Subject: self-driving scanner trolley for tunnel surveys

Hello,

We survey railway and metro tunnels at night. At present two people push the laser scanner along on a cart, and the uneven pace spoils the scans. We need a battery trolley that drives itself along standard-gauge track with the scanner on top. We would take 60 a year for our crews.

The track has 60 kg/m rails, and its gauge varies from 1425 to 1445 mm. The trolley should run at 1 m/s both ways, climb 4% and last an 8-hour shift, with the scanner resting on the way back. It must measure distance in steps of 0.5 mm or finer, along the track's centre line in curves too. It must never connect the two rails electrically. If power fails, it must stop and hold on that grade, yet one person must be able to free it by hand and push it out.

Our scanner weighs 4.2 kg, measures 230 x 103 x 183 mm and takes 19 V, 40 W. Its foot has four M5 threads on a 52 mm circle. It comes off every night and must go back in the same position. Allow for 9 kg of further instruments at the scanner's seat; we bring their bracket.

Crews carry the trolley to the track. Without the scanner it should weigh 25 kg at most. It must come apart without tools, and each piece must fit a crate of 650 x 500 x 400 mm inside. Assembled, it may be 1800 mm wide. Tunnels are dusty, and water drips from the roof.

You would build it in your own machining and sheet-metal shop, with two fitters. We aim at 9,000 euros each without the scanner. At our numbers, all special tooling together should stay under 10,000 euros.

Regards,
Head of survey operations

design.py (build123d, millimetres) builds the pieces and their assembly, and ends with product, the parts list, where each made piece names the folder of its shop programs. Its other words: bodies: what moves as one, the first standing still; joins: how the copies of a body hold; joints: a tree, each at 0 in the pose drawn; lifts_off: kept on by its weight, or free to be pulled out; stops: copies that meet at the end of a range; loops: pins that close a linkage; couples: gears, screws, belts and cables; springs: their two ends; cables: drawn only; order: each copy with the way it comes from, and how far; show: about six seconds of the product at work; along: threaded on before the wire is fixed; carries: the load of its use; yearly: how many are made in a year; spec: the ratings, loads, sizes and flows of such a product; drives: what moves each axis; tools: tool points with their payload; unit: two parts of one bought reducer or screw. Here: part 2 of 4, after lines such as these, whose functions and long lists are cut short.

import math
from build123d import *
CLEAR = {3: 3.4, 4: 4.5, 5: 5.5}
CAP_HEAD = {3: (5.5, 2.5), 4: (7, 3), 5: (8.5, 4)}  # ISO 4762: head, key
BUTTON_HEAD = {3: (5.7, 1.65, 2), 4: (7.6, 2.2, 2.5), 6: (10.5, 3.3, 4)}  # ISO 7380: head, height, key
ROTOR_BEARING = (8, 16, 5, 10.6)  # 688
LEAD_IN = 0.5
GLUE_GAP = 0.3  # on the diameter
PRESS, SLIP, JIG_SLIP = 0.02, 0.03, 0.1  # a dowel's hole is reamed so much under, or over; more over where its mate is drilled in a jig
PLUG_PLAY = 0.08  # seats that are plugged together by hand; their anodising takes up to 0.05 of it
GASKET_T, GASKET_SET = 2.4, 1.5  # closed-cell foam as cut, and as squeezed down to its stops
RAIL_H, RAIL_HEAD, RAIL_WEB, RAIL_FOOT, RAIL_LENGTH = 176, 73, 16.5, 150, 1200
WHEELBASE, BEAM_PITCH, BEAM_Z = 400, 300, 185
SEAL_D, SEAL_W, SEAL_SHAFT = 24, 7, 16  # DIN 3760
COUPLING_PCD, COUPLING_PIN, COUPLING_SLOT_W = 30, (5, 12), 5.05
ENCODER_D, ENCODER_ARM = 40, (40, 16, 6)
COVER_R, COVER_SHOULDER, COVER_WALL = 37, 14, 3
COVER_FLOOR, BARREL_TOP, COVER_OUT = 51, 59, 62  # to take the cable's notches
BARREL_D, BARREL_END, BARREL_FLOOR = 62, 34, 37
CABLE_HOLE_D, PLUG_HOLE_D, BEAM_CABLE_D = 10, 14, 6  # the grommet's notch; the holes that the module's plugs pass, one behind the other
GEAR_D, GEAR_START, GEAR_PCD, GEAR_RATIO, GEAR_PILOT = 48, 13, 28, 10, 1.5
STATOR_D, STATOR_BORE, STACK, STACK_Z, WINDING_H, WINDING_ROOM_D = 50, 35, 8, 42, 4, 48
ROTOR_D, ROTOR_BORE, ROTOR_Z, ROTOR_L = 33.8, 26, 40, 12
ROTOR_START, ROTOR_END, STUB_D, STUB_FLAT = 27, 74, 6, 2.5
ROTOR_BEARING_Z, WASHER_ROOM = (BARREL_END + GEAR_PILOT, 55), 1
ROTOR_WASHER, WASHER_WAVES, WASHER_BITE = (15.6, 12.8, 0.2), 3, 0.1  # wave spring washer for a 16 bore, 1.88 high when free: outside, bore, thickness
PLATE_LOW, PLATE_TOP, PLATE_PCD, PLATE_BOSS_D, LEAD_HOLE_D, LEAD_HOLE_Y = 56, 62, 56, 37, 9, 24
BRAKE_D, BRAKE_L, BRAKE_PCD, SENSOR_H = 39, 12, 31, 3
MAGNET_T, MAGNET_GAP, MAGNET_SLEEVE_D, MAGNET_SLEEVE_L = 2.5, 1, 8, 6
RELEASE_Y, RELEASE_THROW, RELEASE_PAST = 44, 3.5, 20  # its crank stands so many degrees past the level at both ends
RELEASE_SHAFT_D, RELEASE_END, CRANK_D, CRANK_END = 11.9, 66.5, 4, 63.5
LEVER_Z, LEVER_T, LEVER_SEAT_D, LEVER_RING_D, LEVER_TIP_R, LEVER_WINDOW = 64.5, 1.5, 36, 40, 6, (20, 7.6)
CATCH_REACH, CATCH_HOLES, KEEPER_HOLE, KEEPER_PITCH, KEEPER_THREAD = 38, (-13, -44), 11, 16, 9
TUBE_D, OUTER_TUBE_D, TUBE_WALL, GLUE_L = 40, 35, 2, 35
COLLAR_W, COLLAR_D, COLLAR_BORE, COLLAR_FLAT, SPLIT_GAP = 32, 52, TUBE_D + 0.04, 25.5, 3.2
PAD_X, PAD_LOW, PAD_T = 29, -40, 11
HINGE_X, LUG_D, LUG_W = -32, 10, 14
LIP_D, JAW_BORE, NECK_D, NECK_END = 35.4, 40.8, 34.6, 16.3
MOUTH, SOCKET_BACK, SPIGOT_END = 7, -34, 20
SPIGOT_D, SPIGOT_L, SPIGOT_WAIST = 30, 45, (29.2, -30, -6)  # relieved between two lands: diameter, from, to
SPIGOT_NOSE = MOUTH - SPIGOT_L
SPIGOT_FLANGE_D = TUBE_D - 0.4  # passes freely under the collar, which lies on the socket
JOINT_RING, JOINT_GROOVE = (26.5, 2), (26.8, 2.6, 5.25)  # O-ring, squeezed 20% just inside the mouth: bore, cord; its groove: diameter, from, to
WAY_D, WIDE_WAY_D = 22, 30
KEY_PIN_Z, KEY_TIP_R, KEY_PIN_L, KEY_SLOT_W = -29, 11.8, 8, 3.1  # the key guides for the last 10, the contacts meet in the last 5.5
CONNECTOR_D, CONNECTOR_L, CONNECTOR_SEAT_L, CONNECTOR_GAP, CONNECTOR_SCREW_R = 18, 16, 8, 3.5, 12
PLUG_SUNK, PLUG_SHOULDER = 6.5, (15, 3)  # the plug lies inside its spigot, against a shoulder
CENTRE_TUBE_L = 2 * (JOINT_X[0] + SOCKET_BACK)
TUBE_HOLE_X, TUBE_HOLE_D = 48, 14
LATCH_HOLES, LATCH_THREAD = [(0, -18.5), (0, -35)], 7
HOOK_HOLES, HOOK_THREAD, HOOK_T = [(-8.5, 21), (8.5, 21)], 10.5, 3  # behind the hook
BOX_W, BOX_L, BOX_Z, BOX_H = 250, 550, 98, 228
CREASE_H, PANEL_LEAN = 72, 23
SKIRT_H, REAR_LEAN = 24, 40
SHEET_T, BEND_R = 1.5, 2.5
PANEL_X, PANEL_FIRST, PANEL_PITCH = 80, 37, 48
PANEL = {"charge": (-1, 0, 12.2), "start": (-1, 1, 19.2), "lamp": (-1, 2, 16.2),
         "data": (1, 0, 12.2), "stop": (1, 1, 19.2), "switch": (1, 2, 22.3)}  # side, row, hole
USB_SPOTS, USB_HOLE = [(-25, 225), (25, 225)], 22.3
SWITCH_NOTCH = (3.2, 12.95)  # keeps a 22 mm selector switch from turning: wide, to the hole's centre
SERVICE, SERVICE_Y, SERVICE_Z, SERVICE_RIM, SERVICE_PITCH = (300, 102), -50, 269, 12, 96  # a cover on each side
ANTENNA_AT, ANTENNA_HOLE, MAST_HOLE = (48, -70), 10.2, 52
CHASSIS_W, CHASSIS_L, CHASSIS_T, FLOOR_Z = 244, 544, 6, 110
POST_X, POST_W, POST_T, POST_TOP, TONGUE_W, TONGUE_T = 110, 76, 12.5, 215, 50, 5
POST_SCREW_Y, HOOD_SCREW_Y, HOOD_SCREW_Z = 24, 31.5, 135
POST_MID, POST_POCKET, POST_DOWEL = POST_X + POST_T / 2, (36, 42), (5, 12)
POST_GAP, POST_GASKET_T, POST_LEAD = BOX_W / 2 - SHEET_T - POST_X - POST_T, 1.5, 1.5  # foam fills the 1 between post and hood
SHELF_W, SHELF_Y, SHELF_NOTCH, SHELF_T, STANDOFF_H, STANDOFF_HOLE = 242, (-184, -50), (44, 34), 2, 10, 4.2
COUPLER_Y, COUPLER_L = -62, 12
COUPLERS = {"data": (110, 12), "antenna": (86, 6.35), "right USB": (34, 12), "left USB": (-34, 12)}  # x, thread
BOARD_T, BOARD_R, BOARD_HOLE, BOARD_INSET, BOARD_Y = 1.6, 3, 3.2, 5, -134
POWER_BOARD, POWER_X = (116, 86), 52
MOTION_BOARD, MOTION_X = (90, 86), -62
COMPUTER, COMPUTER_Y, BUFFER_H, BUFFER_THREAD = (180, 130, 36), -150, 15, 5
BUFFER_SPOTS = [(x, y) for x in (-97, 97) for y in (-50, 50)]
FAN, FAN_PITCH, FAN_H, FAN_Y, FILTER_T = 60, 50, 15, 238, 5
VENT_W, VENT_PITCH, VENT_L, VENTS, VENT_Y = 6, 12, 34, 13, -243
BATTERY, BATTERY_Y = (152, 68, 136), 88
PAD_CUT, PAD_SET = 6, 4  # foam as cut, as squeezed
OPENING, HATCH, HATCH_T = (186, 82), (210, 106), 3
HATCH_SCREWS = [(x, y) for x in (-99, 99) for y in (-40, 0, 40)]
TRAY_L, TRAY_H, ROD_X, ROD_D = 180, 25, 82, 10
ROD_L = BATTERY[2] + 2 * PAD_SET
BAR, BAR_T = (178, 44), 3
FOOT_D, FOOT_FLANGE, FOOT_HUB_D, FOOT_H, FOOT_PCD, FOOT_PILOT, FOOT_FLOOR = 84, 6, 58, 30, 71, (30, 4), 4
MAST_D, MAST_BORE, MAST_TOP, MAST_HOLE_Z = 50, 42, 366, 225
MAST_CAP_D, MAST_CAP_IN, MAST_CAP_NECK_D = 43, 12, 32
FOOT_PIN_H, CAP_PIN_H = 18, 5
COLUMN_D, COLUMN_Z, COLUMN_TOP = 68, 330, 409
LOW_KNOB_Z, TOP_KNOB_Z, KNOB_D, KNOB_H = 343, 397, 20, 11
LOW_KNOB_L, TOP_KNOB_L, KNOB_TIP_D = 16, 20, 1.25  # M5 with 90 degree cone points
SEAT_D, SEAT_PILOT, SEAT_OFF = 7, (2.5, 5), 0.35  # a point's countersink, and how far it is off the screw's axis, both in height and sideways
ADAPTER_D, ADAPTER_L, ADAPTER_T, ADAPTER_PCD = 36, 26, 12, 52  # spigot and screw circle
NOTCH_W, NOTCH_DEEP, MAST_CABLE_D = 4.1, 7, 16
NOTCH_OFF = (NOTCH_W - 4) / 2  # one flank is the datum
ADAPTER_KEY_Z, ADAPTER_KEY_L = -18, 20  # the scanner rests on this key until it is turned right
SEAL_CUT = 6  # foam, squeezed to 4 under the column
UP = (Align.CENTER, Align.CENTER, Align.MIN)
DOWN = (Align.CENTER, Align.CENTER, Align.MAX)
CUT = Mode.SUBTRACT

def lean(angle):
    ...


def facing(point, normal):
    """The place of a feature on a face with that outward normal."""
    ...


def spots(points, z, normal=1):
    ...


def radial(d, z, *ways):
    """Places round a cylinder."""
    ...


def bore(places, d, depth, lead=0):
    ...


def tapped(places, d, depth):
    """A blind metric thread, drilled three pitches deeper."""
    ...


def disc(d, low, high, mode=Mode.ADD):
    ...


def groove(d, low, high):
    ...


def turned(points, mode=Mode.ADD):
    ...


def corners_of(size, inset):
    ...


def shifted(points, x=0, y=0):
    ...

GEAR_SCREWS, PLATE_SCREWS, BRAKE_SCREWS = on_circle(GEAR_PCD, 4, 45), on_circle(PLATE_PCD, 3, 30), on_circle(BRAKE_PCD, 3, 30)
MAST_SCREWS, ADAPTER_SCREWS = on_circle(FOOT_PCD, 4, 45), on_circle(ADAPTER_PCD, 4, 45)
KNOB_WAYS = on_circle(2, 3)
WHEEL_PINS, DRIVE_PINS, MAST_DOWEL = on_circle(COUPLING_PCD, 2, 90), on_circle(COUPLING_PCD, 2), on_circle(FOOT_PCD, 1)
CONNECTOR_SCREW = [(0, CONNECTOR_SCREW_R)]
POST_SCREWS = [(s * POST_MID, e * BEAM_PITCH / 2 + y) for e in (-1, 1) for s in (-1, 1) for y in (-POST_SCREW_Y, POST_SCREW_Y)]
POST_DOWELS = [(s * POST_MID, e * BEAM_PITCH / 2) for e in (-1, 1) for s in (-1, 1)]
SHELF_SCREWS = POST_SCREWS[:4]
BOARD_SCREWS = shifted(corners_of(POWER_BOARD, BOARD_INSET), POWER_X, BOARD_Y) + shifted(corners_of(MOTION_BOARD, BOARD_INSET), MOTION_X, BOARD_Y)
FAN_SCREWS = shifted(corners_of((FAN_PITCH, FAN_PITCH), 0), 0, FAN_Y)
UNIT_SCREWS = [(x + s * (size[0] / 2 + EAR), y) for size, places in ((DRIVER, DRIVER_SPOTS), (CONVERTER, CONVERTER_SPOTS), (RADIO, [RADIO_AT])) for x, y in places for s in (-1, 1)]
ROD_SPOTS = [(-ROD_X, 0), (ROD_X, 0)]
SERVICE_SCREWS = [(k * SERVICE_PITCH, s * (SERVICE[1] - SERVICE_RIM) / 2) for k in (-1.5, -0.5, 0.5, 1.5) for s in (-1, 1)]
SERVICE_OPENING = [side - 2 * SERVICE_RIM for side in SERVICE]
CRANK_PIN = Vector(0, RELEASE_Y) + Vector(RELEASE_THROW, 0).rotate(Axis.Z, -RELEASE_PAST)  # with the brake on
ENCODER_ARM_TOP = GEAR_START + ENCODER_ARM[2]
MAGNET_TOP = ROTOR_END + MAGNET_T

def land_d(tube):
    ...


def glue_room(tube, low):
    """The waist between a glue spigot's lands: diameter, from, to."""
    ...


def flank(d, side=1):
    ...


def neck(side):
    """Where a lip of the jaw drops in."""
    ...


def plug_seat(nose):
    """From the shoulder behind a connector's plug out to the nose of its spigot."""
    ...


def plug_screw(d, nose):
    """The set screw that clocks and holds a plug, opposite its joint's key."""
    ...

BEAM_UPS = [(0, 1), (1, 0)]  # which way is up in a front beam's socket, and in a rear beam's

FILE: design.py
WAY_FLOOR = SPIGOT_NOSE + PLUG_SUNK + CONNECTOR_L + PLUG_SHOULDER[1]


def spigot_section(tube):
    fit, end = SPIGOT_D - PLUG_PLAY, SPIGOT_END + GLUE_L
    way = [(WIDE_WAY_D, end, LEAD_IN), (WIDE_WAY_D, SPIGOT_END), (WAY_D, SPIGOT_END)] if tube == TUBE_D else [(WAY_D, end, LEAD_IN)]
    return [(fit, SPIGOT_NOSE, 2), (fit, MOUTH), (SPIGOT_FLANGE_D, MOUTH, 0.3), (SPIGOT_FLANGE_D, NECK_END), (TUBE_D, NECK_END),
            (TUBE_D, SPIGOT_END, 0.3 + (TUBE_D - tube) / 3), (land_d(tube), SPIGOT_END), (land_d(tube), end, LEAD_IN),
            *way, (WAY_D, WAY_FLOOR), (PLUG_SHOULDER[0], WAY_FLOOR), *plug_seat(SPIGOT_NOSE)]


SPIGOT_SCREW = plug_screw(SPIGOT_WAIST[0], SPIGOT_NOSE)
KEY_SLOT_END, KEY_SLOT_FLOOR = KEY_PIN_Z + 0.5, KEY_TIP_R - 0.5


def spigot(tube):
    """Only the short land at its nose bears until the last 13 mm, so that it goes in a little askew without binding."""
    with BuildPart() as part:
        turned(spigot_section(tube))
        neck(1)
        groove(*SPIGOT_WAIST)
        groove(*glue_room(tube, SPIGOT_END))
        groove(*JOINT_GROOVE)
        with BuildSketch(Plane.XZ.offset(KEY_SLOT_FLOOR)):
            SlotCenterPoint((0, SPIGOT_NOSE), (0, KEY_SLOT_END), KEY_SLOT_W)
        extrude(amount=SPIGOT_D / 2, mode=CUT)
        bore(SPIGOT_SCREW, 3, SPIGOT_D / 2)
    return part.part


def make_middle_spigot():
    return spigot(TUBE_D)


def make_outer_spigot():
    return spigot(OUTER_TUBE_D)


JAW_HOLES, COLLAR_HOLES = ([facing((PAD_X, y, z), (1, 0, 0)) for z, y in holes] for holes in (LATCH_HOLES, HOOK_HOLES))
COLLAR_SCREW = facing((0, COLLAR_FLAT, 0), (0, 1, 0))
HINGE = spots([(HINGE_X, 0)], COLLAR_W / 2)
FORK_W = LUG_W + 0.2


def collar_half(side, inside, arm):
    """The collar above the split (1) or the jaw below it (-1), with the flat front for hook or latch, and with or without its hinge arm."""
    ring, lug, split = COLLAR_D / 2, LUG_D / 2, side * SPLIT_GAP / 2
    with BuildSketch() as half:
        Circle(ring)
        if side > 0:
            Rectangle(PAD_X, ring, align=(Align.MIN, Align.MIN))
            with Locations((0, COLLAR_FLAT)):
                Rectangle(2 * COLLAR_D, ring, align=(Align.CENTER, Align.MIN), mode=CUT)
        else:
            with Locations((PAD_X, 0)):
                Rectangle(PAD_T, -PAD_LOW, align=(Align.MAX, Align.MAX))
            fillet(half.vertices().sort_by_distance((PAD_X - PAD_T, -ring / 1.4))[0], 5.5)
        fillet(half.vertices().filter_by(lambda v: abs(v.Y) > COLLAR_FLAT - 0.1 and v.X > PAD_T), 1)
        with Locations((0, split)):
            Rectangle(2 * COLLAR_D, COLLAR_D, align=(Align.CENTER, Align.MAX if side > 0 else Align.MIN), mode=CUT)
        if arm:
            back = Vector(-1, 0).rotate(Axis.Z, -side * math.degrees(math.acos((ring - lug) / -HINGE_X)))
            flank = Vector(HINGE_X, 0) + Vector(1, -side).normalized() * lug
            root = Vector(flank.X + abs(split - flank.Y), split)
            corners = [back * ring, Vector(HINGE_X, 0) + back * lug, flank, root, Vector(0, split)]
            Polygon(*corners[::side], align=None)
            with Locations((HINGE_X, 0)):
                Circle(lug)
            fillet(half.vertices().sort_by_distance(root)[0], 5.5)
        Circle(inside / 2, mode=CUT)
    return half.sketch


def make_collar():
    """Screwed on top of the socket. It carries the latch's hook, and the jaw in its fork."""
    with BuildPart() as collar:
        extrude(collar_half(1, COLLAR_BORE, arm=False), COLLAR_W / 2, both=True)
        for end in (-1, 1):
            extrude(collar_half(1, COLLAR_BORE, arm=True).moved(Pos(Z=end * FORK_W / 2)), (COLLAR_W - FORK_W) / 2, dir=(0, 0, end))
        bore(HINGE, 4 - PRESS, COLLAR_W, 0.3)
        bore([COLLAR_SCREW], CLEAR[4], COLLAR_FLAT)
        tapped(COLLAR_HOLES, 4, HOOK_THREAD)
    return collar.part


JAW_SEAT = [flank(LIP_D, -1), flank(JAW_BORE, -1), flank(JAW_BORE), flank(LIP_D)]


def make_jaw():
    """It bears on its two flanks only, under the beam, where the sag would open the joint. Unlatched, it drops open and lets the spigot out.

    The latch's 700 N draw the flange against the socket with 2200 N, 12.7 below the axis. The faces stay shut all round to 45 N m and part at 70;
    an inner joint carries 25, and 38 with the payload."""
    with BuildPart() as jaw:
        extrude(collar_half(-1, LIP_D, arm=False), COLLAR_W / 2, both=True)
        extrude(collar_half(-1, LIP_D, arm=True), LUG_W / 2, both=True)
        turned([(0, JAW_SEAT[0][1]), *JAW_SEAT, (0, JAW_SEAT[-1][1])], CUT)
        bore(HINGE, 4 + SLIP, COLLAR_W)
        tapped(JAW_HOLES, 3, LATCH_THREAD)
    return jaw.part


CENTRE_TUBE_HOLES = [facing((0, TUBE_D / 2, s * TUBE_HOLE_X), (0, 1, 0)) for s in (-1, 1)]
CENTRE_TUBE_PINS = [hole for s in (-1, 1) for hole in radial(TUBE_D, s * POST_MID, *BEAM_UPS)]


def make_centre_tube():
    with BuildPart() as tube:
        with BuildSketch():
            Circle(TUBE_D / 2)
            Circle(TUBE_D / 2 - TUBE_WALL, mode=CUT)
        extrude(amount=CENTRE_TUBE_L / 2, both=True)
        bore(CENTRE_TUBE_HOLES, TUBE_HOLE_D, TUBE_D / 2)
        bore(CENTRE_TUBE_PINS, 3 + JIG_SLIP, TUBE_D / 4)
    return tube.part


# ======================================================================== control box

POST_END_HOLES = [facing((s * POST_SCREW_Y, z - BEAM_Z, POST_T / 2), (0, way, 0)) for z, way in ((FLOOR_Z, -1), (POST_TOP, 1)) for s in (-1, 1)]
POST_HOOD_HOLES = [(s * HOOD_SCREW_Y, HOOD_SCREW_Z - BEAM_Z) for s in (-1, 1)]
POST_PIN = facing((0, POST_TOP - BEAM_Z, POST_T / 2), (0, 1, 0))
POST_DOWEL_HOLE = facing((0, FLOOR_Z - BEAM_Z, POST_T / 2), (0, -1, 0))


def make_beam_post():
    """Hangs the chassis from a beam, and a dowel in its foot sets the beam's place. Its tongue fills the slot in the hood's side; a pin sets tube and socket to it while the glue cures."""
    with BuildPart() as post:
        with BuildSketch() as plate:
            with Locations((0, POST_TOP - BEAM_Z)):
                Rectangle(POST_W, POST_TOP - FLOOR_Z, align=(Align.CENTER, Align.MAX))
            fillet(plate.vertices().group_by(Axis.Y)[-1], 6)
        extrude(amount=POST_T)
        chamfer(post.edges().group_by(Axis.Z)[-1].sort_by(Axis.Y)[1:], POST_LEAD)
        with BuildSketch(Plane.XY.offset(POST_T)):
            Circle(TONGUE_W / 2)
            Rectangle(TONGUE_W, BEAM_Z - FLOOR_Z, align=(Align.CENTER, Align.MAX))
        extrude(amount=TONGUE_T)
        with BuildSketch():
            with Locations((0, (FLOOR_Z - BEAM_Z - TUBE_D / 2) / 2)):
                RectangleRounded(*POST_POCKET, 7)
        extrude(amount=POST_T, mode=CUT)
        bore(spots([(0, 0)], POST_T + TONGUE_T), TUBE_D + GLUE_GAP, POST_T + TONGUE_T, LEAD_IN)
        bore(spots(POST_HOOD_HOLES, POST_T), 4, POST_T)
        tapped(POST_END_HOLES, 5, 12)
        bore([POST_PIN], 3 - PRESS, POST_TOP - BEAM_Z)
        bore([POST_DOWEL_HOLE], POST_DOWEL[0] + SLIP, POST_DOWEL[1], 0.3)
    return post.part


def make_post_gasket():
    """Stuck inside the hood round a slot. It seals the slot, and takes up what the welded hood is off its width."""
    with BuildPart() as gasket:
        with BuildSketch():
            with Locations((0, POST_TOP - BEAM_Z)):
                RectangleRounded(POST_W, POST_TOP - FLOOR_Z, 3, align=(Align.CENTER, Align.MAX))
            with Locations((0, BOX_Z - BEAM_Z)):
                SlotCenterToCenter(2 * (BEAM_Z - BOX_Z), TONGUE_W + 1, rotation=90, mode=CUT)
            with Locations(*POST_HOOD_HOLES):
                Circle(CLEAR[4] / 2, mode=CUT)
        extrude(amount=POST_GASKET_T)
    return gasket.part


HOOD_LINE = [(-BOX_L / 2, 0), (-BOX_L / 2, CREASE_H), (-BOX_L / 2 + (BOX_H - CREASE_H) * lean(PANEL_LEAN), BOX_H),
             (BOX_L / 2 - (BOX_H - SKIRT_H) * lean(REAR_LEAN), BOX_H), (BOX_L / 2, SKIRT_H), (BOX_L / 2, 0)]
PANEL_FACE = Plane((0, *HOOD_LINE[1]), x_dir=(1, 0, 0), z_dir=(0, -1, lean(PANEL_LEAN)))
REAR_FACE = Plane((0, *HOOD_LINE[4]), x_dir=(-1, 0, 0), z_dir=(0, 1, lean(REAR_LEAN)))


def panel_spot(name):
    side, row, _ = PANEL[name]
    return side * PANEL_X, PANEL_FIRST + row * PANEL_PITCH


def hood_section(inset):
    """The side view of the hood, so far inside its skin."""
    with BuildSketch() as section:
        Polygon((-BOX_L / 2, -SKIRT_H), *HOOD_LINE[1:5], (BOX_L / 2, -SKIRT_H), align=None)
        fillet(section.vertices().filter_by(lambda v: v.Y > 0), BEND_R + SHEET_T)
        if inset:
            offset(amount=-inset)
        Rectangle(2 * BOX_L, BOX_H, align=(Align.CENTER, Align.MAX), mode=CUT)
    return section.sketch


def make_hood():
    """One strip bent into front, panel, top and back."""
    with BuildPart() as hood:
        with BuildSketch(Plane.YZ):
            add(hood_section(0))
            add(hood_section(SHEET_T), mode=CUT)
        extrude(amount=BOX_W / 2, both=True)
        for name, (_, _, hole) in PANEL.items():
            bore([PANEL_FACE.location * Pos(*panel_spot(name))], hole, 2 * SHEET_T)
        with Locations(PANEL_FACE.location * Pos(*panel_spot("switch"))):
            Box(*SWITCH_NOTCH, 4 * SHEET_T, align=(Align.CENTER, Align.MIN, Align.CENTER), mode=CUT)
        bore([REAR_FACE.location * Pos(x, y) for x, y in USB_SPOTS], USB_HOLE, 2 * SHEET_T)
        bore(spots([(0, 0)], BOX_H), MAST_HOLE, SHEET_T)
        bore(spots([ANTENNA_AT], BOX_H), ANTENNA_HOLE, SHEET_T)
    return hood.part


SIDE_STANDOFFS = spots(shifted(SERVICE_SCREWS, SERVICE_Y, SERVICE_Z - BOX_Z), SHEET_T)


def make_hood_side():
    """Slotted from below, so that the hood drops over the beams. Fuses, plugs and boards are reached through its opening."""
    with BuildPart() as side:
        with BuildSketch():
            add(hood_section(SHEET_T))
            with Locations((-BEAM_PITCH / 2, 0), (BEAM_PITCH / 2, 0)):
                SlotCenterToCenter(2 * (BEAM_Z - BOX_Z), TONGUE_W + 1, rotation=90, mode=CUT)
                with Locations(*[(x, HOOD_SCREW_Z - BOX_Z) for x, _ in POST_HOOD_HOLES]):
                    Circle(CLEAR[4] / 2, mode=CUT)
            with Locations((SERVICE_Y, SERVICE_Z - BOX_Z)):
                RectangleRounded(*SERVICE_OPENING, 8, mode=CUT)
        extrude(amount=SHEET_T)
        bore(SIDE_STANDOFFS, STANDOFF_HOLE, SHEET_T)
    return side.part


CHASSIS_TAPS = {5: MAST_SCREWS, 4: shifted(BUFFER_SPOTS, 0, COMPUTER_Y) + UNIT_SCREWS + FAN_SCREWS + shifted(HATCH_SCREWS, 0, BATTERY_Y)}


def make_chassis():
    with BuildPart() as chassis:
        with BuildSketch():
            RectangleRounded(CHASSIS_W, CHASSIS_L, 2)
            with Locations((0, BATTERY_Y)):
                RectangleRounded(*OPENING, 4, mode=CUT)
            with Locations((0, COMPUTER_Y)):  # the fan's air leaves here, and by the slots in front
                with GridLocations(2 * VENT_PITCH, 0, 7, 1):
                    SlotOverall(3 * VENT_L, 1.5 * VENT_W, rotation=90, mode=CUT)
            with Locations((0, VENT_Y)):
                with GridLocations(VENT_PITCH, 0, VENTS, 1):
                    SlotOverall(VENT_L, VENT_W, rotation=90, mode=CUT)
            with Locations((0, FAN_Y)):
                with GridLocations(VENT_PITCH, 0, 4, 1):
                    SlotOverall(FAN_PITCH - VENT_W, VENT_W, rotation=90, mode=CUT)
            Circle((FOOT_PILOT[0] + 0.3) / 2, mode=CUT)
        extrude(amount=CHASSIS_T)
        bore(spots(POST_SCREWS, CHASSIS_T), CLEAR[5], CHASSIS_T)
        bore(spots(MAST_DOWEL, CHASSIS_T), 4 - PRESS, CHASSIS_T)
        bore(spots(POST_DOWELS, CHASSIS_T), POST_DOWEL[0] - PRESS, CHASSIS_T, 0.3)
        for size, places in CHASSIS_TAPS.items():
            bore(spots(places, CHASSIS_T), size, CHASSIS_T)
    return chassis.part


def plate(size, t, radius, holes=(), d=0):
    with BuildPart() as part:
        with BuildSketch():
            RectangleRounded(*size, radius)
            if holes:
                with Locations(*holes):
                    Circle(d / 2, mode=CUT)
        extrude(amount=t)
    return part.part


def make_shelf():
    """Carries the boards, and the couplers at which the hood's other leads are plugged in."""
    with BuildPart() as shelf:
        with BuildSketch() as blank:
            with Locations((0, SHELF_Y[1])):
                Rectangle(SHELF_W, SHELF_Y[1] - SHELF_Y[0], align=(Align.CENTER, Align.MAX))
                Rectangle(*SHELF_NOTCH, align=(Align.CENTER, Align.MAX), mode=CUT)
            fillet(blank.vertices(), 4)
            for x, d in COUPLERS.values():
                with Locations((x, COUPLER_Y)):
                    Circle(round(d + 0.2, 1) / 2, mode=CUT)
        extrude(amount=SHELF_T)
        bore(spots(SHELF_SCREWS, SHELF_T), CLEAR[5], SHELF_T)
        bore(spots(BOARD_SCREWS, SHELF_T), STANDOFF_HOLE, SHELF_T)
    return shelf.part


def make_power_board():
    return plate(POWER_BOARD, BOARD_T, BOARD_R, corners_of(POWER_BOARD, BOARD_INSET), BOARD_HOLE)


def make_motion_board():
    return plate(MOTION_BOARD, BOARD_T, BOARD_R, corners_of(MOTION_BOARD, BOARD_INSET), BOARD_HOLE)


def make_hatch():
    return plate(HATCH, HATCH_T, 6, HATCH_SCREWS + ROD_SPOTS, CLEAR[4])


def make_service_cover():
    return plate(SERVICE, SHEET_T, 6, SERVICE_SCREWS, CLEAR[3])


def make_service_gasket():
    with BuildPart() as gasket:
        add(plate(SERVICE, GASKET_T, 6, SERVICE_SCREWS, STANDOFF_HOLE))
        with BuildSketch():
            RectangleRounded(*SERVICE_OPENING, 8)
        extrude(amount=GASKET_T, mode=CUT)
    return gasket.part


TRAY_W = BATTERY[1] + 2 * BEND_R + 2 * SHEET_T


def make_battery_tray():
    with BuildPart() as tray:
        with BuildSketch(Plane.YZ):
            RectangleRounded(TRAY_W, 3 * TRAY_H, BEND_R + SHEET_T, align=(Align.CENTER, Align.MIN))
            with Locations((0, SHEET_T)):
                RectangleRounded(TRAY_W - 2 * SHEET_T, 3 * TRAY_H, BEND_R, align=(Align.CENTER, Align.MIN), mode=CUT)
            with Locations((0, TRAY_H)):
                Rectangle(TRAY_W, 3 * TRAY_H, align=(Align.CENTER, Align.MIN), mode=CUT)
        extrude(amount=TRAY_L / 2, both=True)
        bore(spots(ROD_SPOTS, SHEET_T), CLEAR[4], SHEET_T)
    return tray.part


def make_battery_pad():
    return plate((BATTERY[0], BAR[1]), PAD_CUT, 3)


def make_battery_bar():
    return plate(BAR, BAR_T, 6, ROD_SPOTS, CLEAR[4])


TIE_ROD = [(0, 0), (ROD_D, 0, LEAD_IN), (ROD_D, ROD_L, LEAD_IN), (0, ROD_L)]
ROD_THREAD = 10


def make_tie_rod():
    with BuildPart() as rod:
        turned(TIE_ROD)
        tapped(spots([(0, 0)], 0, -1) + spots([(0, 0)], ROD_L), 4, ROD_THREAD)
    return rod.part


# ======================================================================== mast and column

def knob_place(d, z, x, y):
    """On a cylinder, facing outward, with its y up."""
    return Plane((x * d / 2, y * d / 2, z), x_dir=(-y, x, 0), z_dir=(x, y, 0)).location


def cone_seats(places):
    bore(places, *SEAT_PILOT, (SEAT_D - SEAT_PILOT[0]) / 2)


KNOB_TIP_IN = SEAT_D / 2 - math.hypot(SEAT_OFF, SEAT_OFF) - KNOB_TIP_D / 2  # under the seat's mouth, when the point bears
MAST_FOOT = [(20, -FOOT_PILOT[1]), (FOOT_PILOT[0], -FOOT_PILOT[1], LEAD_IN), (FOOT_PILOT[0], 0), (FOOT_D, 0), (FOOT_D, FOOT_FLANGE, LEAD_IN), (FOOT_HUB_D, FOOT_FLANGE),
             (FOOT_HUB_D, FOOT_H, LEAD_IN), (MAST_D + 0.1, FOOT_H, LEAD_IN), (MAST_D + 0.1, FOOT_FLOOR), (20, FOOT_FLOOR)]
FOOT_PIN = radial(FOOT_HUB_D, FOOT_PIN_H, (0, -1))


def make_mast_foot():
    """A dowel squares it to the chassis, and a pin the mast to it."""
    with BuildPart() as foot:
        turned(MAST_FOOT)
        bore(spots(MAST_SCREWS, FOOT_FLANGE), CLEAR[5], FOOT_FLANGE)
        bore(spots(MAST_DOWEL, FOOT_FLANGE), 4 + JIG_SLIP, FOOT_FLANGE)
        bore(FOOT_PIN, 4 - PRESS, FOOT_HUB_D / 4)
    return foot.part


MAST_Z = FLOOR_Z + FOOT_FLOOR
MAST_L, MAST_FIT_D, MAST_FIT_L = MAST_TOP - MAST_Z, MAST_D - 0.5, MAST_TOP - COLUMN_Z + 1
MAST = [(MAST_BORE, 0), (MAST_D, 0, LEAD_IN), (MAST_D, MAST_L - MAST_FIT_L), (MAST_FIT_D - PLUG_PLAY, MAST_L - MAST_FIT_L), (MAST_FIT_D - PLUG_PLAY, MAST_L, 0.8),
        (MAST_CAP_D + 0.1, MAST_L, 0.3), (MAST_CAP_D + 0.1, MAST_L - MAST_CAP_IN), (MAST_BORE, MAST_L - MAST_CAP_IN)]
MAST_KNOBS = [knob_place(MAST_FIT_D - PLUG_PLAY, LOW_KNOB_Z - MAST_Z, x, y) for x, y in KNOB_WAYS]
MAST_SEATS = [at * Pos(-SEAT_OFF, -SEAT_OFF) for at in MAST_KNOBS]
MAST_CABLE_HOLE = facing((0, -MAST_D / 2, MAST_HOLE_Z - MAST_Z), (0, -1, 0))
MAST_PINS = {4: radial(MAST_D, FOOT_PIN_H - FOOT_FLOOR, (0, -1)), 3: radial(MAST_FIT_D, MAST_L - MAST_CAP_IN + CAP_PIN_H, (0, -1))}

def make_mast():
    """Carries the scanner straight from the chassis, past the hood.

    The knobs' points bear high and to one side in its seats. Finger-tight, they draw the column down on the mast's end with 450 N, ten times
    the seal's push, and turn its key against the notch's flank."""
    with BuildPart() as mast:
        turned(MAST)
        cone_seats(MAST_SEATS)
        bore([MAST_CABLE_HOLE], MAST_CABLE_D, MAST_D / 2)
        for d, hole in MAST_PINS.items():
            bore(hole, d + JIG_SLIP, MAST_D / 4)
        with BuildSketch(Plane.XZ):  # clocks the column
            with Locations((-NOTCH_OFF, MAST_L)):
                SlotOverall(2 * NOTCH_DEEP, NOTCH_W, rotation=90)
        extrude(amount=-MAST_D, mode=CUT)
    return mast.part


MAST_CAP_Z = MAST_TOP - MAST_CAP_IN
MAST_CAP_H = COLUMN_TOP - ADAPTER_L - CONNECTOR_GAP - MAST_CAP_Z
MAST_CAP = [(CONNECTOR_D + 0.1, 0, LEAD_IN), (MAST_CAP_D, 0, LEAD_IN), (MAST_CAP_D, MAST_CAP_IN - 1, 0.3), (MAST_CAP_NECK_D, MAST_CAP_IN - 1),
            (MAST_CAP_NECK_D, MAST_CAP_H, 0.3), (CONNECTOR_D + 0.1, MAST_CAP_H, 0.3)]
CAP_PIN, CAP_PIN_IN = radial(MAST_CAP_D, CAP_PIN_H, (0, -1)), 5


def make_mast_cap():
    """Holds the scanner's socket on the mast, so that column and hood lift off past it. A pin clocks it to the mast's notch."""
    with BuildPart() as cap:
        turned(MAST_CAP)
        bore(CAP_PIN, 3 - PRESS, CAP_PIN_IN)
        tapped(spots(CONNECTOR_SCREW, MAST_CAP_H), 3, CONNECTOR_SEAT_L)
    return cap.part


def make_mast_seal():
    with BuildPart() as seal:
        disc(COLUMN_D - 2, 0, SEAL_CUT)
        disc(MAST_D, 0, SEAL_CUT, CUT)
    return seal.part


COLUMN_H, COLUMN_SEAT = COLUMN_TOP - COLUMN_Z, MAST_TOP - COLUMN_Z
COLUMN = [(MAST_FIT_D, 0, 0.8), (COLUMN_D, 0, LEAD_IN), (COLUMN_D, COLUMN_H, LEAD_IN), (ADAPTER_D, COLUMN_H, 0.8), (ADAPTER_D, COLUMN_SEAT), (MAST_FIT_D, COLUMN_SEAT)]
LOW_KNOBS = radial(COLUMN_D, LOW_KNOB_Z - COLUMN_Z, *KNOB_WAYS)
TOP_KNOB = facing((0, -COLUMN_D / 2, TOP_KNOB_Z - COLUMN_Z), (0, -1, 0))
COLUMN_KEY = facing((0, COLUMN_D / 2, COLUMN_SEAT - 4), (0, 1, 0))
ADAPTER_KEY = facing((0, COLUMN_D / 2, COLUMN_H + ADAPTER_KEY_Z), (0, 1, 0))


def make_column():
    with BuildPart() as column:
        turned(COLUMN)
        bore(LOW_KNOBS + [TOP_KNOB], 5, COLUMN_D / 3)
        bore([COLUMN_KEY, ADAPTER_KEY], 4 - PRESS, COLUMN_D / 3)
    return column.part


SCANNER_ADAPTER = [(ADAPTER_D - PLUG_PLAY, -ADAPTER_L, 0.8), (ADAPTER_D - PLUG_PLAY, 0), (COLUMN_D, 0, LEAD_IN), (COLUMN_D, ADAPTER_T, LEAD_IN),
                   (PLUG_SHOULDER[0], ADAPTER_T, 0.3), *plug_seat(-ADAPTER_L)]
ADAPTER_KNOB = knob_place(ADAPTER_D - PLUG_PLAY, TOP_KNOB_Z - COLUMN_TOP, 0, -1)
ADAPTER_SEAT = [ADAPTER_KNOB * Pos(SEAT_OFF, SEAT_OFF)]
ADAPTER_SINK, ADAPTER_SET_SCREW = (9.5, 5.5), plug_screw(ADAPTER_D - PLUG_PLAY, -ADAPTER_L)
ADAPTER_SLOT_END, ADAPTER_SLOT_FLOOR = ADAPTER_KEY_Z + 0.5, COLUMN_D / 2 - ADAPTER_KEY_L - 0.5


def make_scanner_adapter():
    """Stays on the scanner's foot, and drops into the column. Its slot takes the key 8 mm from home, before the contacts meet.

    The knob's point bears low and to one side in its seat: it draws the flange down with 150 N, and turns the slot's flank against the key."""
    with BuildPart() as adapter:
        turned(SCANNER_ADAPTER)
        cone_seats(ADAPTER_SEAT)
        bore(spots(ADAPTER_SCREWS, 0, -1), *ADAPTER_SINK)
        bore(spots(ADAPTER_SCREWS, 0, -1), CLEAR[5], ADAPTER_T)
        bore(ADAPTER_SET_SCREW, 3, ADAPTER_D / 2)
        with BuildSketch(Plane.XZ.offset(-ADAPTER_SLOT_FLOOR)):
            SlotCenterPoint((NOTCH_OFF, -ADAPTER_L), (NOTCH_OFF, ADAPTER_SLOT_END), NOTCH_W)
        extrude(amount=-ADAPTER_D / 2, mode=CUT)
    return adapter.part


# ======================================================================== bought parts

def hex_socket(key, top, deep):
    with Locations((0, 0, top - deep)):
        add(hexagon(key, deep), mode=CUT)


def hexagon(across, high):
    with BuildPart() as bar:
        with BuildSketch():
            RegularPolygon(across / 2, 6, major_radius=False)
        extrude(amount=high)
    return bar.part


def ring(outer, inner, low, high):
    with BuildPart() as part:
        disc(outer, low, high)
        if inner:
            disc(inner, low, high, CUT)
    return part.part


def sleeve(d, wall, length):
    """Bonded into a cable's hole."""
    return ring(d - 0.05, d - 2 * wall, -length, 0)


def cap_screw(d, length):
    head, key = CAP_HEAD[d]
    with BuildPart() as screw:
        turned([(0, -length), (d, -length, 0.12 * d), (d, 0), (head, 0), (head, d, 0.1 * d), (0, d)])
        hex_socket(key, d, 0.55 * d)
    return screw.part


def button_screw(d, length):
    head, high, key = BUTTON_HEAD[d]
    with BuildPart() as screw:
        turned([(0, -length), (d, -length, 0.12 * d), (d, 0), (head, 0), (head, 0.15 * high), (0.85 * head, 0.5 * high), (0.5 * head, high), (0, high)])
        hex_socket(key, high, 0.6 * high)
    return screw.part


def set_screw(d, length):
    """ISO 4026."""
    with BuildPart() as screw:
        turned([(0, -length), (d, -length, 0.12 * d), (d, 0), (0, 0)])
        hex_socket(d / 2, 0, 2)
    return screw.part


def shoulder_screw(length):
    """ISO 7379, 8 mm with M6."""
    with BuildPart() as screw:
        turned([(0, -11), (6, -11, 0.6), (6, -2.6), (4.6, -2.6), (4.6, 0), (7.97, 0), (7.97, length), (13, length), (13, length + 5.5, 0.5), (0, length + 5.5)])
        hex_socket(4, length + 5.5, 3.3)
    return screw.part


def dowel(d, length):
    with BuildPart() as pin:
        turned([(0, 0), (d, 0, d / 10), (d, length, d / 10), (0, length)])
    return pin.part


def nut(d, across, top, high):
    with BuildPart() as part:
        with Locations((0, 0, top - high)):
            add(hexagon(across, high))
        disc(d, top - high, top, CUT)
    return part.part


def bearing_inner(size):
    return ring(size[3], size[0], 0, size[2])


def bearing_outer(size):
    with BuildPart() as outer:
        turned([(size[3] + 0.6, 0), (size[1], 0, 0.3), (size[1], size[2], 0.3), (size[3] + 0.6, size[2])])
    return outer.part


def circlip(outer, inner, t, gap, lug):
    with BuildPart() as clip:
        with BuildSketch():
            Circle(outer / 2)
            Circle(inner / 2, mode=CUT)
            with Locations(*[(s * (gap / 2 + 1.6), -lug) for s in (-1, 1)]):
                Circle(1.6)
                Circle(0.75, mode=CUT)
            Rectangle(gap, outer, align=(Align.CENTER, Align.MAX), mode=CUT)
        extrude(amount=t)
    return clip.part


def o_ring(inside, cord):
    with BuildPart() as seal:
        Torus((inside + cord) / 2, cord / 2)
    return seal.part


def make_lip_seal():
    with BuildPart() as seal:
        turned([(SEAL_SHAFT, -3.5), (18, -1.2), (18, 0), (SEAL_D, 0), (SEAL_D, -SEAL_W, 0.4), (22, -SEAL_W), (22, -1.8), (19.5, -1.8), (18.5, -5.5), (17, -5.5), (SEAL_SHAFT, -4.2)])
    return seal.part


def make_arm_bush():
    with BuildPart() as bush:
        turned([(8.03, -6.5), (10, -6.5, 0.4), (10, 0), (15, 0), (15, 1), (8.03, 1)])
    return bush.part


def grommet(hole):
    """Slides down a notch of the motor cover, a lip on each side of the wall; drawn squeezed."""
    with BuildPart() as part:
        Box(CABLE_HOLE_D, COVER_WALL, CABLE_HOLE_D)
        with Locations(*[(0, s * (COVER_WALL + 1) / 2, -0.5) for s in (-1, 1)]):
            Box(CABLE_HOLE_D + 2, 1, CABLE_HOLE_D + 1)
        if hole:
            Cylinder(hole / 2, 2 * COVER_WALL, rotation=(90, 0, 0), mode=CUT)
    return part.part


def make_floor_seal():
    """Foam tape round the chassis's edge, drawn as cut: it presses on chassis and hood."""
    outer = [side + GASKET_T + GASKET_SET for side in (CHASSIS_W, CHASSIS_L)]
    with BuildPart() as seal:
        with BuildSketch():
            RectangleRounded(*outer, 1.5)
            RectangleRounded(*[side - 2 * GASKET_T for side in outer], 1.5, mode=CUT)
        extrude(amount=-CHASSIS_T)
    return seal.part


def make_rotor_washer():
    """Three waves, drawn 0.1 into each of its seats: it preloads the rotor's bearings through the outer ring."""
    outer, inner, thick = ROTOR_WASHER
    swing = (WASHER_ROOM + 2 * WASHER_BITE - thick) / 2
    turns = [math.radians(a) for a in range(0, 360, 10)]
    with BuildPart() as washer:
        with BuildLine():
            rims = [Spline([(d / 2 * math.cos(a), d / 2 * math.sin(a), swing * (1 + math.cos(WASHER_WAVES * a))) for a in turns], periodic=True) for d in (inner, outer)]
        extrude(Face.make_surface_from_curves(*[rim.edge() for rim in rims]), amount=thick, dir=(0, 0, 1))
    return washer.part


def make_rail():
    half, web, foot = RAIL_HEAD / 2, RAIL_WEB / 2, RAIL_FOOT / 2
    side = [(foot, 0), (foot, 12), (web, 30), (web, RAIL_H - 48), (half, RAIL_H - 38), (half, RAIL_H)]
    with BuildPart() as rail:
        with BuildSketch(Plane.XZ) as section:
            Polygon(*side, *[(-x, z) for x, z in reversed(side)], align=None)
            fillet(section.vertices().filter_by(lambda v: v.Y == RAIL_H or abs(v.X) == web), 13)
        extrude(amount=RAIL_LENGTH / 2, both=True)
    return rail.part


# ---- Drive units, in the wheel module's coordinates

GEAR_FLANGE_D, GEAR_FLANGE_TOP, GEAR_OUT_END, GEAR_OUT_D, GEAR_IN_D = 38, 21, 26, 22, 12
PILOT = [(ROTOR_BEARING[1] - 0.02, BARREL_END), (ROTOR_BEARING[1] - 0.02, ROTOR_BEARING_Z[0], 0.2)]


def make_gearhead():
    face = GEAR_START + 0.5
    with BuildPart() as case:
        turned([(GEAR_FLANGE_D + 0.2, face), (GEAR_D, face, 1), (GEAR_D, BARREL_END), *PILOT, (GEAR_IN_D + 1, ROTOR_BEARING_Z[0]), (GEAR_IN_D + 1, BARREL_END),
                (GEAR_IN_D + 0.2, BARREL_END), (GEAR_IN_D + 0.2, GEAR_OUT_END + 0.2), (GEAR_OUT_D + 0.2, GEAR_OUT_END + 0.2), (GEAR_OUT_D + 0.2, GEAR_FLANGE_TOP + 0.2),
                (GEAR_FLANGE_D + 0.2, GEAR_FLANGE_TOP + 0.2)])
        bore(spots(GEAR_SCREWS, BARREL_END), 3, 6.5)
    return case.part


def make_gearhead_output():
    with BuildPart() as flange:
        disc(GEAR_FLANGE_D, GEAR_START, GEAR_FLANGE_TOP)
        disc(GEAR_OUT_D, GEAR_FLANGE_TOP, GEAR_OUT_END)
        bore(spots(DRIVE_PINS, GEAR_START, -1), COUPLING_PIN[0] - PRESS, ENCODER_ARM[2])
    return flange.part


def make_distance_encoder():
    face = ENCODER_ARM_TOP + 0.5
    with BuildPart() as case:
        turned([(STUB_D + 0.1, face), (ENCODER_D, face, 1), (ENCODER_D, BARREL_END), *PILOT, (0, ROTOR_BEARING_Z[0]), (0, BARREL_END - 1.8), (STUB_D + 0.1, BARREL_END - 1.8)])
        bore(spots(GEAR_SCREWS, BARREL_END), 3, 6.5)
    return case.part


def make_distance_encoder_shaft():
    with BuildPart() as shaft:
        disc(STUB_D - 0.02, GEAR_START + 0.3, BARREL_END - 2)
        with Locations((0, STUB_FLAT, GEAR_START)):
            Box(STUB_D, STUB_D, ENCODER_ARM[2], align=(Align.CENTER, Align.MIN, Align.MIN), mode=CUT)
    return shaft.part


def d_bore(low, high):
    with BuildPart() as room:
        disc(STUB_D, low, high)
        with Locations((0, STUB_FLAT + 0.02, low)):
            Box(STUB_D, STUB_D, high - low, align=(Align.CENTER, Align.MIN, Align.MIN), mode=CUT)
    return room.part


def make_gearhead_sun():
    with BuildPart() as sun:
        disc(GEAR_IN_D, GEAR_OUT_END + 0.3, BARREL_END)
        add(d_bore(GEAR_OUT_END, BARREL_END), mode=CUT)
    return sun.part


def make_stator():
    with BuildPart() as stack:
        add(ring(STATOR_D, STATOR_BORE, STACK_Z, STACK_Z + STACK))
        with Locations((0, 0, STACK_Z + STACK / 2)):
            with PolarLocations(STATOR_BORE / 2, 18):
                Box(2.4, 1.2, STACK, mode=CUT)
    return stack.part


WINDING_TOP = STACK_Z + STACK + WINDING_H


def make_windings():
    inner, outer = STATOR_BORE + 2.6, STATOR_D - 3.2
    with BuildPart() as windings:
        turned([(inner, STACK_Z - WINDING_H, 1.2), (outer, STACK_Z - WINDING_H, 1.2), (outer, STACK_Z), (inner, STACK_Z)])
        turned([(inner, STACK_Z + STACK), (outer, STACK_Z + STACK), (outer, WINDING_TOP, 1.2), (inner, WINDING_TOP, 1.2)])
    return windings.part


def make_hall_board():
    with BuildPart() as board:
        add(ring(STATOR_D - 4, STATOR_BORE + 0.8, WINDING_TOP, WINDING_TOP + 1.2))
        Box(STATOR_D, STATOR_D, 2 * COVER_OUT, align=(Align.CENTER, Align.MAX, Align.MIN), mode=CUT)
    return board.part


def make_motor_rotor():
    with BuildPart() as rotor:
        add(ring(ROTOR_D, ROTOR_BORE, ROTOR_Z, ROTOR_Z + ROTOR_L))
        with Locations((0, 0, ROTOR_Z + ROTOR_L / 2)):
            with PolarLocations(ROTOR_D / 2, 20):
                Box(4, 0.5, ROTOR_L, mode=CUT)
    return rotor.part


BRAKE_TOP = PLATE_TOP + BRAKE_L


def make_brake():
    with BuildPart() as brake:
        turned([(12.4, PLATE_TOP), (BRAKE_D, PLATE_TOP), (BRAKE_D, BRAKE_TOP, 0.4), (12.4, BRAKE_TOP), (12.4, PLATE_TOP + 3.7), (25, PLATE_TOP + 3.7), (25, PLATE_TOP + 1.5), (12.4, PLATE_TOP + 1.5)])
        groove(LEVER_SEAT_D, LEVER_Z - 0.1, LEVER_Z + LEVER_T + 0.1)
        bore(spots(BRAKE_SCREWS, BRAKE_TOP), 3.2, BRAKE_L)
    return brake.part


def make_brake_lever():
    """Swung 9 degrees, its ring lifts the armature on three balls and opens the release switch. The motor's leads pass its window."""
    play, outer = 0.1, RELEASE_Y + RELEASE_THROW
    with BuildPart() as lever:
        with BuildSketch(Plane.XY.offset(LEVER_Z)):
            Circle(LEVER_RING_D / 2)
            with Locations((0, outer)):
                Circle(LEVER_TIP_R)
            make_hull()
            Circle((LEVER_SEAT_D + play) / 2, mode=CUT)
            with Locations((0, LEAD_HOLE_Y)):
                SlotOverall(*LEVER_WINDOW, mode=CUT)
            inner = CRANK_PIN.length + play / 2
            SlotCenterPoint((0, (inner + outer + play) / 2), (0, inner), CRANK_D + play, mode=CUT)
        extrude(amount=LEVER_T)
    return lever.part


def make_brake_disc():
    with BuildPart() as rotor:
        disc(24, PLATE_TOP + 1.6, PLATE_TOP + 3.6)
        disc(12, PLATE_TOP + 0.5, PLATE_TOP + 8)
        add(d_bore(PLATE_TOP, BRAKE_TOP), mode=CUT)
    return rotor.part


def make_motor_encoder():
    """Its raised middle holds the chip face down over the magnet."""
    chip, deck = MAGNET_TOP + MAGNET_GAP, BRAKE_TOP + SENSOR_H
    with BuildPart() as sensor:
        turned([(12, deck - SENSOR_H / 2), (BRAKE_D - 1, deck - SENSOR_H / 2), (BRAKE_D - 1, deck), (22, deck), (22, chip + 2, 0.5), (0, chip + 2), (0, chip + 1), (12, chip + 1)])
        with Locations(*spots(BRAKE_SCREWS, BRAKE_TOP)):
            Cylinder(3, SENSOR_H / 2, align=UP)
        with Locations((0, 0, chip)):
            Box(5, 5, 1, align=UP)
        bore(spots(BRAKE_SCREWS, deck), 3.2, SENSOR_H)
    return sensor.part


def wire_socket(size, nose):
    """Its z = 0 is the face that the plug enters."""
    with BuildPart() as socket:
        with BuildSketch():
            RectangleRounded(*size[:2], 1)
        extrude(amount=-size[2])
        Box(*[side + 0.1 for side in nose], align=DOWN, mode=CUT)
    return socket.part


def wire_plug(size, nose):
    with BuildPart() as plug:
        Box(*nose, align=DOWN)
        with BuildSketch():
            RectangleRounded(*size[:2], 1)
        extrude(amount=size[2])
    return plug.part


CONNECTOR_FLANGE, CONNECTOR_EAR_W, PLUG_POCKET_R = (22, 1.5), 5.5, 7.8


def make_connector_socket():
    """The ear on its flange lies in line with its key."""
    tip = CONNECTOR_GAP + PLUG_SUNK - 0.5
    with BuildPart() as socket:
        turned([(0, -CONNECTOR_L), (CONNECTOR_D, -CONNECTOR_L), (CONNECTOR_D, 0), (CONNECTOR_FLANGE[0], 0), CONNECTOR_FLANGE, (16, CONNECTOR_FLANGE[1]), (16, tip, 0.4),
                (12.2, tip, 0.6), (12.2, CONNECTOR_GAP), (0, CONNECTOR_GAP)])
        with BuildSketch():
            SlotCenterPoint((0, CONNECTOR_D / 2), CONNECTOR_SCREW[0], CONNECTOR_EAR_W)
        extrude(amount=CONNECTOR_FLANGE[1])
        bore(spots(CONNECTOR_SCREW, CONNECTOR_FLANGE[1]), 3.2, CONNECTOR_FLANGE[1])
    return socket.part


def make_connector_plug():
    """Its z = 0 is the nose of the spigot that shrouds it. The pocket in its side lies in line with its key."""
    with BuildPart() as plug:
        turned([(0, 0.5), (12, 0.5, 0.8), (12, PLUG_SUNK), (CONNECTOR_D, PLUG_SUNK), (CONNECTOR_D, PLUG_SUNK + CONNECTOR_L), (0, PLUG_SUNK + CONNECTOR_L)])
        bore(plug_screw(CONNECTOR_D, 0), 3.1, CONNECTOR_D / 2 - PLUG_POCKET_R)
    return plug.part


# ---- Beam latch: x across, y up, z out of the collar's front

LATCH_PIVOT, LATCH_PIN, BOLT_X, BOLT_TOP = (-11, 11), (-26, 9), 9.5, 19  # the pin lies under the line from hook to pivot: past centre
GRIP = (16, -45, -82)


def across(d, length, y, z, mode=Mode.ADD):
    with Locations((0, y, z)):
        Cylinder(d / 2, length, rotation=(0, 90, 0), mode=mode)


def make_latch_base():
    with BuildPart() as base:
        with BuildSketch():
            with Locations((0, -22.5)):
                RectangleRounded(26, 33, 3)
        extrude(amount=2)
        with BuildSketch(Plane.YZ):
            with Locations(LATCH_PIVOT):
                Circle(4)
                Rectangle(8, LATCH_PIVOT[1] - 2, align=(Align.CENTER, Align.MAX))
        extrude(amount=4.4, both=True)
        with Locations((0, LATCH_PIVOT[0], 2)):
            Box(6.4, 10, 20, align=UP, mode=CUT)
        across(4, 13, *LATCH_PIVOT)
        bore(spots(LATCH_HOLES, 2), CLEAR[3], 2)
    return base.part


def make_latch_lever():
    with BuildPart() as lever:
        with BuildSketch(Plane.YZ):
            with Locations(LATCH_PIVOT, LATCH_PIN):
                Circle(5.5)
            with Locations((GRIP[1] + 2.5, 11)):
                Circle(2.5)
            make_hull()
        extrude(amount=5.9, both=True)
        with Locations((0, GRIP[1] + 5, 0)):
            Box(9, 50, 20, align=(Align.CENTER, Align.MIN, Align.MIN), mode=CUT)
        with Locations((0, GRIP[1] + 3, 11)):
            Box(11.8, GRIP[1] - GRIP[2] - 2, 2.5, align=(Align.CENTER, Align.MAX, Align.CENTER))
        across(4.1, 20, *LATCH_PIVOT, CUT)
        across(7.1, 20, *LATCH_PIN, CUT)
    return lever.part


def make_latch_bolt():
    """U-bolt with its cross pin and the nuts that set the squeeze."""
    z = LATCH_PIN[1]
    with BuildPart() as bolt:
        with BuildLine():
            path = FilletPolyline((-BOLT_X, -37, z), (-BOLT_X, BOLT_TOP, z), (BOLT_X, BOLT_TOP, z), (BOLT_X, -37, z), radius=5.5)
        with BuildSketch(Plane((-BOLT_X, -37, z), z_dir=(0, 1, 0))):
            Circle(2)
        sweep(path=path)
        across(7, 30, *LATCH_PIN)
        with Locations(*[Plane((s * BOLT_X, LATCH_PIN[0] + y, z), x_dir=(0, 0, 1), z_dir=(0, 1, 0)).location for s in (-1, 1) for y in (-6.4, 3.2)]):
            add(hexagon(7, 3.2))
    return bolt.part


def make_latch_grip():
    with BuildPart() as grip:
        with BuildSketch(Plane.XY.offset(7.5)) as shape:
            with Locations((0, GRIP[1])):
                Rectangle(GRIP[0], GRIP[1] - GRIP[2], align=(Align.CENTER, Align.MAX))
            fillet(shape.vertices().group_by(Axis.Y)[-1], 3)
            fillet(shape.vertices().group_by(Axis.Y)[0], 6)
        extrude(amount=7)
        fillet(grip.edges().filter_by(Plane.XY), 2)
        with Locations((0, GRIP[1], 11)):
            Box(11.8, GRIP[1] - GRIP[2] - 5, 2.5, align=(Align.CENTER, Align.MAX, Align.CENTER), mode=CUT)
    return grip.part


def make_latch_hook():
    """A rib carries the pull down to the plate's near edge, and the screws hold the far one, with half of the pull."""
    bear, near, far = BOLT_TOP - 2, 2, COLLAR_FLAT
    with BuildPart() as hook:
        with BuildSketch():
            with Locations((0, near)):
                RectangleRounded(26, far - near, 3, align=(Align.CENTER, Align.MIN))
        extrude(amount=HOOK_T)
        with BuildSketch(Plane.YZ):
            Polygon((near + 1, HOOK_T), (bear, HOOK_T), (bear, 11.2), (bear + 4, 11.2), (bear + 4, 13), (bear - 1, 14), (bear - 5, 12), align=None)
        extrude(amount=3.9, both=True)
        bore(spots(HOOK_HOLES, HOOK_T), CLEAR[4], HOOK_T)
    return hook.part


# ---- Carrier catch: the bail reaches toward +x from the lever's pivot

CATCH_PIVOT, CATCH_BAIL, CATCH_T, CATCH_W, CATCH_WIRE, CATCH_TAIL = 10, (-8, 7.4), 1.5, 21, 4, -54
CATCH_LEG, CATCH_PIN_D, KEEPER_W, KEEPER_T = 14.6, 6, 26, 2.5
CATCH_SPRING = (7.5, 4.5, 18)  # two of 30 N/mm, 23 long when free: the nuts set them to this length, which draws 300 N, and 330 over centre
CATCH_SPRING_X = CATCH_BAIL[0] - CATCH_PIN_D / 2
CATCH_SCREWS, CATCH_NUT = [(x, 0) for x in CATCH_HOLES], 5  # the screws come from behind, through the bearing block


def along_y(d, length, x, z, mode=Mode.ADD):
    with Locations((x, 0, z)):
        Cylinder(d / 2, length, rotation=(90, 0, 0), mode=mode)


def make_catch_base():
    wide, ear = CATCH_W - 2 * CATCH_T - 0.3, 6.2
    with BuildPart() as base:
        with Locations((ear, 0, 0)):
            Box(51 + ear, wide, CATCH_T, align=(Align.MAX, Align.CENTER, Align.MIN))
        with BuildSketch(Plane.XZ):
            with Locations((0, CATCH_PIVOT)):
                Circle(ear)
                Rectangle(2 * ear, CATCH_PIVOT, align=(Align.CENTER, Align.MAX))
        extrude(amount=wide / 2, both=True)
        with Locations((0, 0, CATCH_T)):
            Box(3 * ear, wide - 2 * CATCH_T, 30, align=UP, mode=CUT)
        with Locations(*CATCH_SCREWS):
            Cylinder(4, CATCH_NUT, align=UP)
        bore(spots(CATCH_SCREWS, CATCH_NUT), 4, CATCH_NUT)
        along_y(4, CATCH_W + 1.4, 0, CATCH_PIVOT)
    return base.part


def make_catch_lever():
    top, tail = CATCH_PIVOT + 8, CATCH_TAIL
    with BuildPart() as lever:
        with BuildSketch(Plane.XZ):
            with Locations((0, CATCH_PIVOT)):
                Circle(8)
            with Locations(CATCH_BAIL):
                Circle(CATCH_PIN_D / 2 + CATCH_T)
            with Locations((0.72 * tail, top - CATCH_T)):
                Circle(CATCH_T)
            make_hull()
        extrude(amount=CATCH_W / 2, both=True)
        with Locations((0, 0, top - CATCH_T)):
            Box(200, CATCH_W - 2 * CATCH_T, 30, align=DOWN, mode=CUT)
        with Locations((0, 0, top)):
            Box(20, CATCH_W - 2 * CATCH_T, 6, align=(Align.MIN, Align.CENTER, Align.CENTER), mode=CUT)
        with BuildSketch(Plane.XZ):  # the finger tab
            Polygon((0.7 * tail, top - CATCH_T), (0.85 * tail, top - CATCH_T), (tail, top + CATCH_T), (tail, top + 2 * CATCH_T), (0.85 * tail, top), (0.7 * tail, top), align=None)
        extrude(amount=CATCH_W / 2, both=True)
        along_y(4.1, 2 * CATCH_W, 0, CATCH_PIVOT, CUT)
        along_y(CATCH_PIN_D + 0.1, 2 * CATCH_W, *CATCH_BAIL, CUT)
    return lever.part


def catch_legs(x):
    return [facing((x, s * CATCH_LEG, CATCH_BAIL[1]), (-1, 0, 0)) for s in (-1, 1)]


def make_catch_bail():
    """With the two trunnions that its legs slide in, and the nuts behind its springs."""
    z, nuts = CATCH_BAIL[1], CATCH_SPRING_X - CATCH_SPRING[2]
    back, front = nuts - 6, CATCH_REACH + CATCH_WIRE / 2
    with BuildPart() as bail:
        with BuildLine():
            path = FilletPolyline((back, -CATCH_LEG, z), (front, -CATCH_LEG, z), (front, CATCH_LEG, z), (back, CATCH_LEG, z), radius=4.5)
        with BuildSketch(Plane((back, -CATCH_LEG, z), z_dir=(1, 0, 0))):
            Circle(CATCH_WIRE / 2)
        sweep(path=path)
        with Locations(*catch_legs(CATCH_BAIL[0])):
            Box(CATCH_SPRING[0], CATCH_SPRING[0], CATCH_PIN_D)
        with Locations((0, -CATCH_W / 2, 0), (0, CATCH_W / 2, 0)):
            along_y(CATCH_PIN_D - 0.02, 2 * CATCH_T, *CATCH_BAIL)
        with Locations(*catch_legs(nuts)):
            add(hexagon(7, 4))
    return bail.part


def make_catch_keeper():
    with BuildPart() as keeper:
        with BuildSketch():
            RectangleRounded(16.8, KEEPER_W, 2, align=(Align.MIN, Align.CENTER))
        extrude(amount=KEEPER_T)
        with BuildSketch(Plane.XZ):
            Polygon((1, 0), (1, KEEPER_T), (0, KEEPER_T), (0, 10), (1, 12.5), (3.5, 13.5), (3.5, 15.5), (-0.5, 14.5), (-KEEPER_T, 10.5), (-KEEPER_T, 1.5), (-1, 0), align=None)
        extrude(amount=7.75, both=True)
        bore(spots([(KEEPER_HOLE, s * KEEPER_PITCH / 2) for s in (-1, 1)], KEEPER_T), CLEAR[4], KEEPER_T)
    return keeper.part


# ---- Box fittings: z = 0 is the outside of the panel

def fitting(points):
    with BuildPart() as part:
        turned(points)
    return part.part


def make_button():
    return fitting([(0, -30), (17, -30), (17, -16), (19, -16), (19, 0), (22, 0), (22, 2, 0.8), (18, 2), (18, 0.5), (14.5, 0.5), (14.5, 2.3, 0.3), (0, 2.3)])


def make_lamp():
    return fitting([(0, -26), (14, -26), (14, -24), (16, -24), (16, 0), (18, 0), (18, 2, 0.6), (13, 2), (13, 1.2), (14, 1.2), (14, 0.5), (0, 0.5)])


def make_lamp_lens():
    return fitting([(0, 0.5), (14, 0.5), (14, 1.2), (13, 1.2), (13, 2.2), (11, 3.2), (5, 3.8), (0, 3.8)])


def panel_socket(key_angle):
    """M12 to IEC 61076-2: the key in its mouth is its coding."""
    with BuildPart() as socket:
        turned([(0, -16), (10, -16), (10, -10), (12, -10), (12, 0), (16, 0), (16, 2.5, 0.6), (9.6, 2.5), (9.6, -5), (0, -5)])
        with Locations((0, 0, -5)):
            with PolarLocations(4.4, 1, key_angle):
                Box(1.6, 1.4, 6, align=UP)
    return socket.part


def coupler(d):
    """A socket at each end; it stands in the shelf on its flange."""
    return fitting([(0, -COUPLER_L), (d, -COUPLER_L), (d, 0), (d + 4, 0), (d + 4, 3, 0.5), (d, 3), (d, COUPLER_L, 0.5), (0, COUPLER_L)])


USB_FLANGE, USB_NECK_D, USB_MOUTH, USB_CAP_TOP = 2.5, 20, 7.5, 10


def make_usb_cap():
    with BuildPart() as cap:
        turned([(USB_NECK_D, USB_FLANGE), (25, USB_FLANGE), (25, USB_CAP_TOP, 1.5), (0, USB_CAP_TOP), (0, USB_MOUTH + 0.5), (USB_NECK_D, USB_MOUTH + 0.5)])
        with PolarLocations(13, 12):
            Cylinder(1.2, USB_CAP_TOP, align=UP, mode=CUT)
    return cap.part


def make_usb_socket():
    with BuildPart() as socket:
        turned([(0, -24), (18, -24), (18, -12), (22, -12), (22, 0), (25, 0), (25, USB_FLANGE, 0.8), (USB_NECK_D, USB_FLANGE), (USB_NECK_D, USB_MOUTH), (0, USB_MOUTH)])
        with Locations((0, 0, USB_MOUTH)):
            Box(12.5, 5.2, 9, align=DOWN, mode=CUT)
    return socket.part


SWITCH_DEEP, SWITCH_FLATS = 45, 19
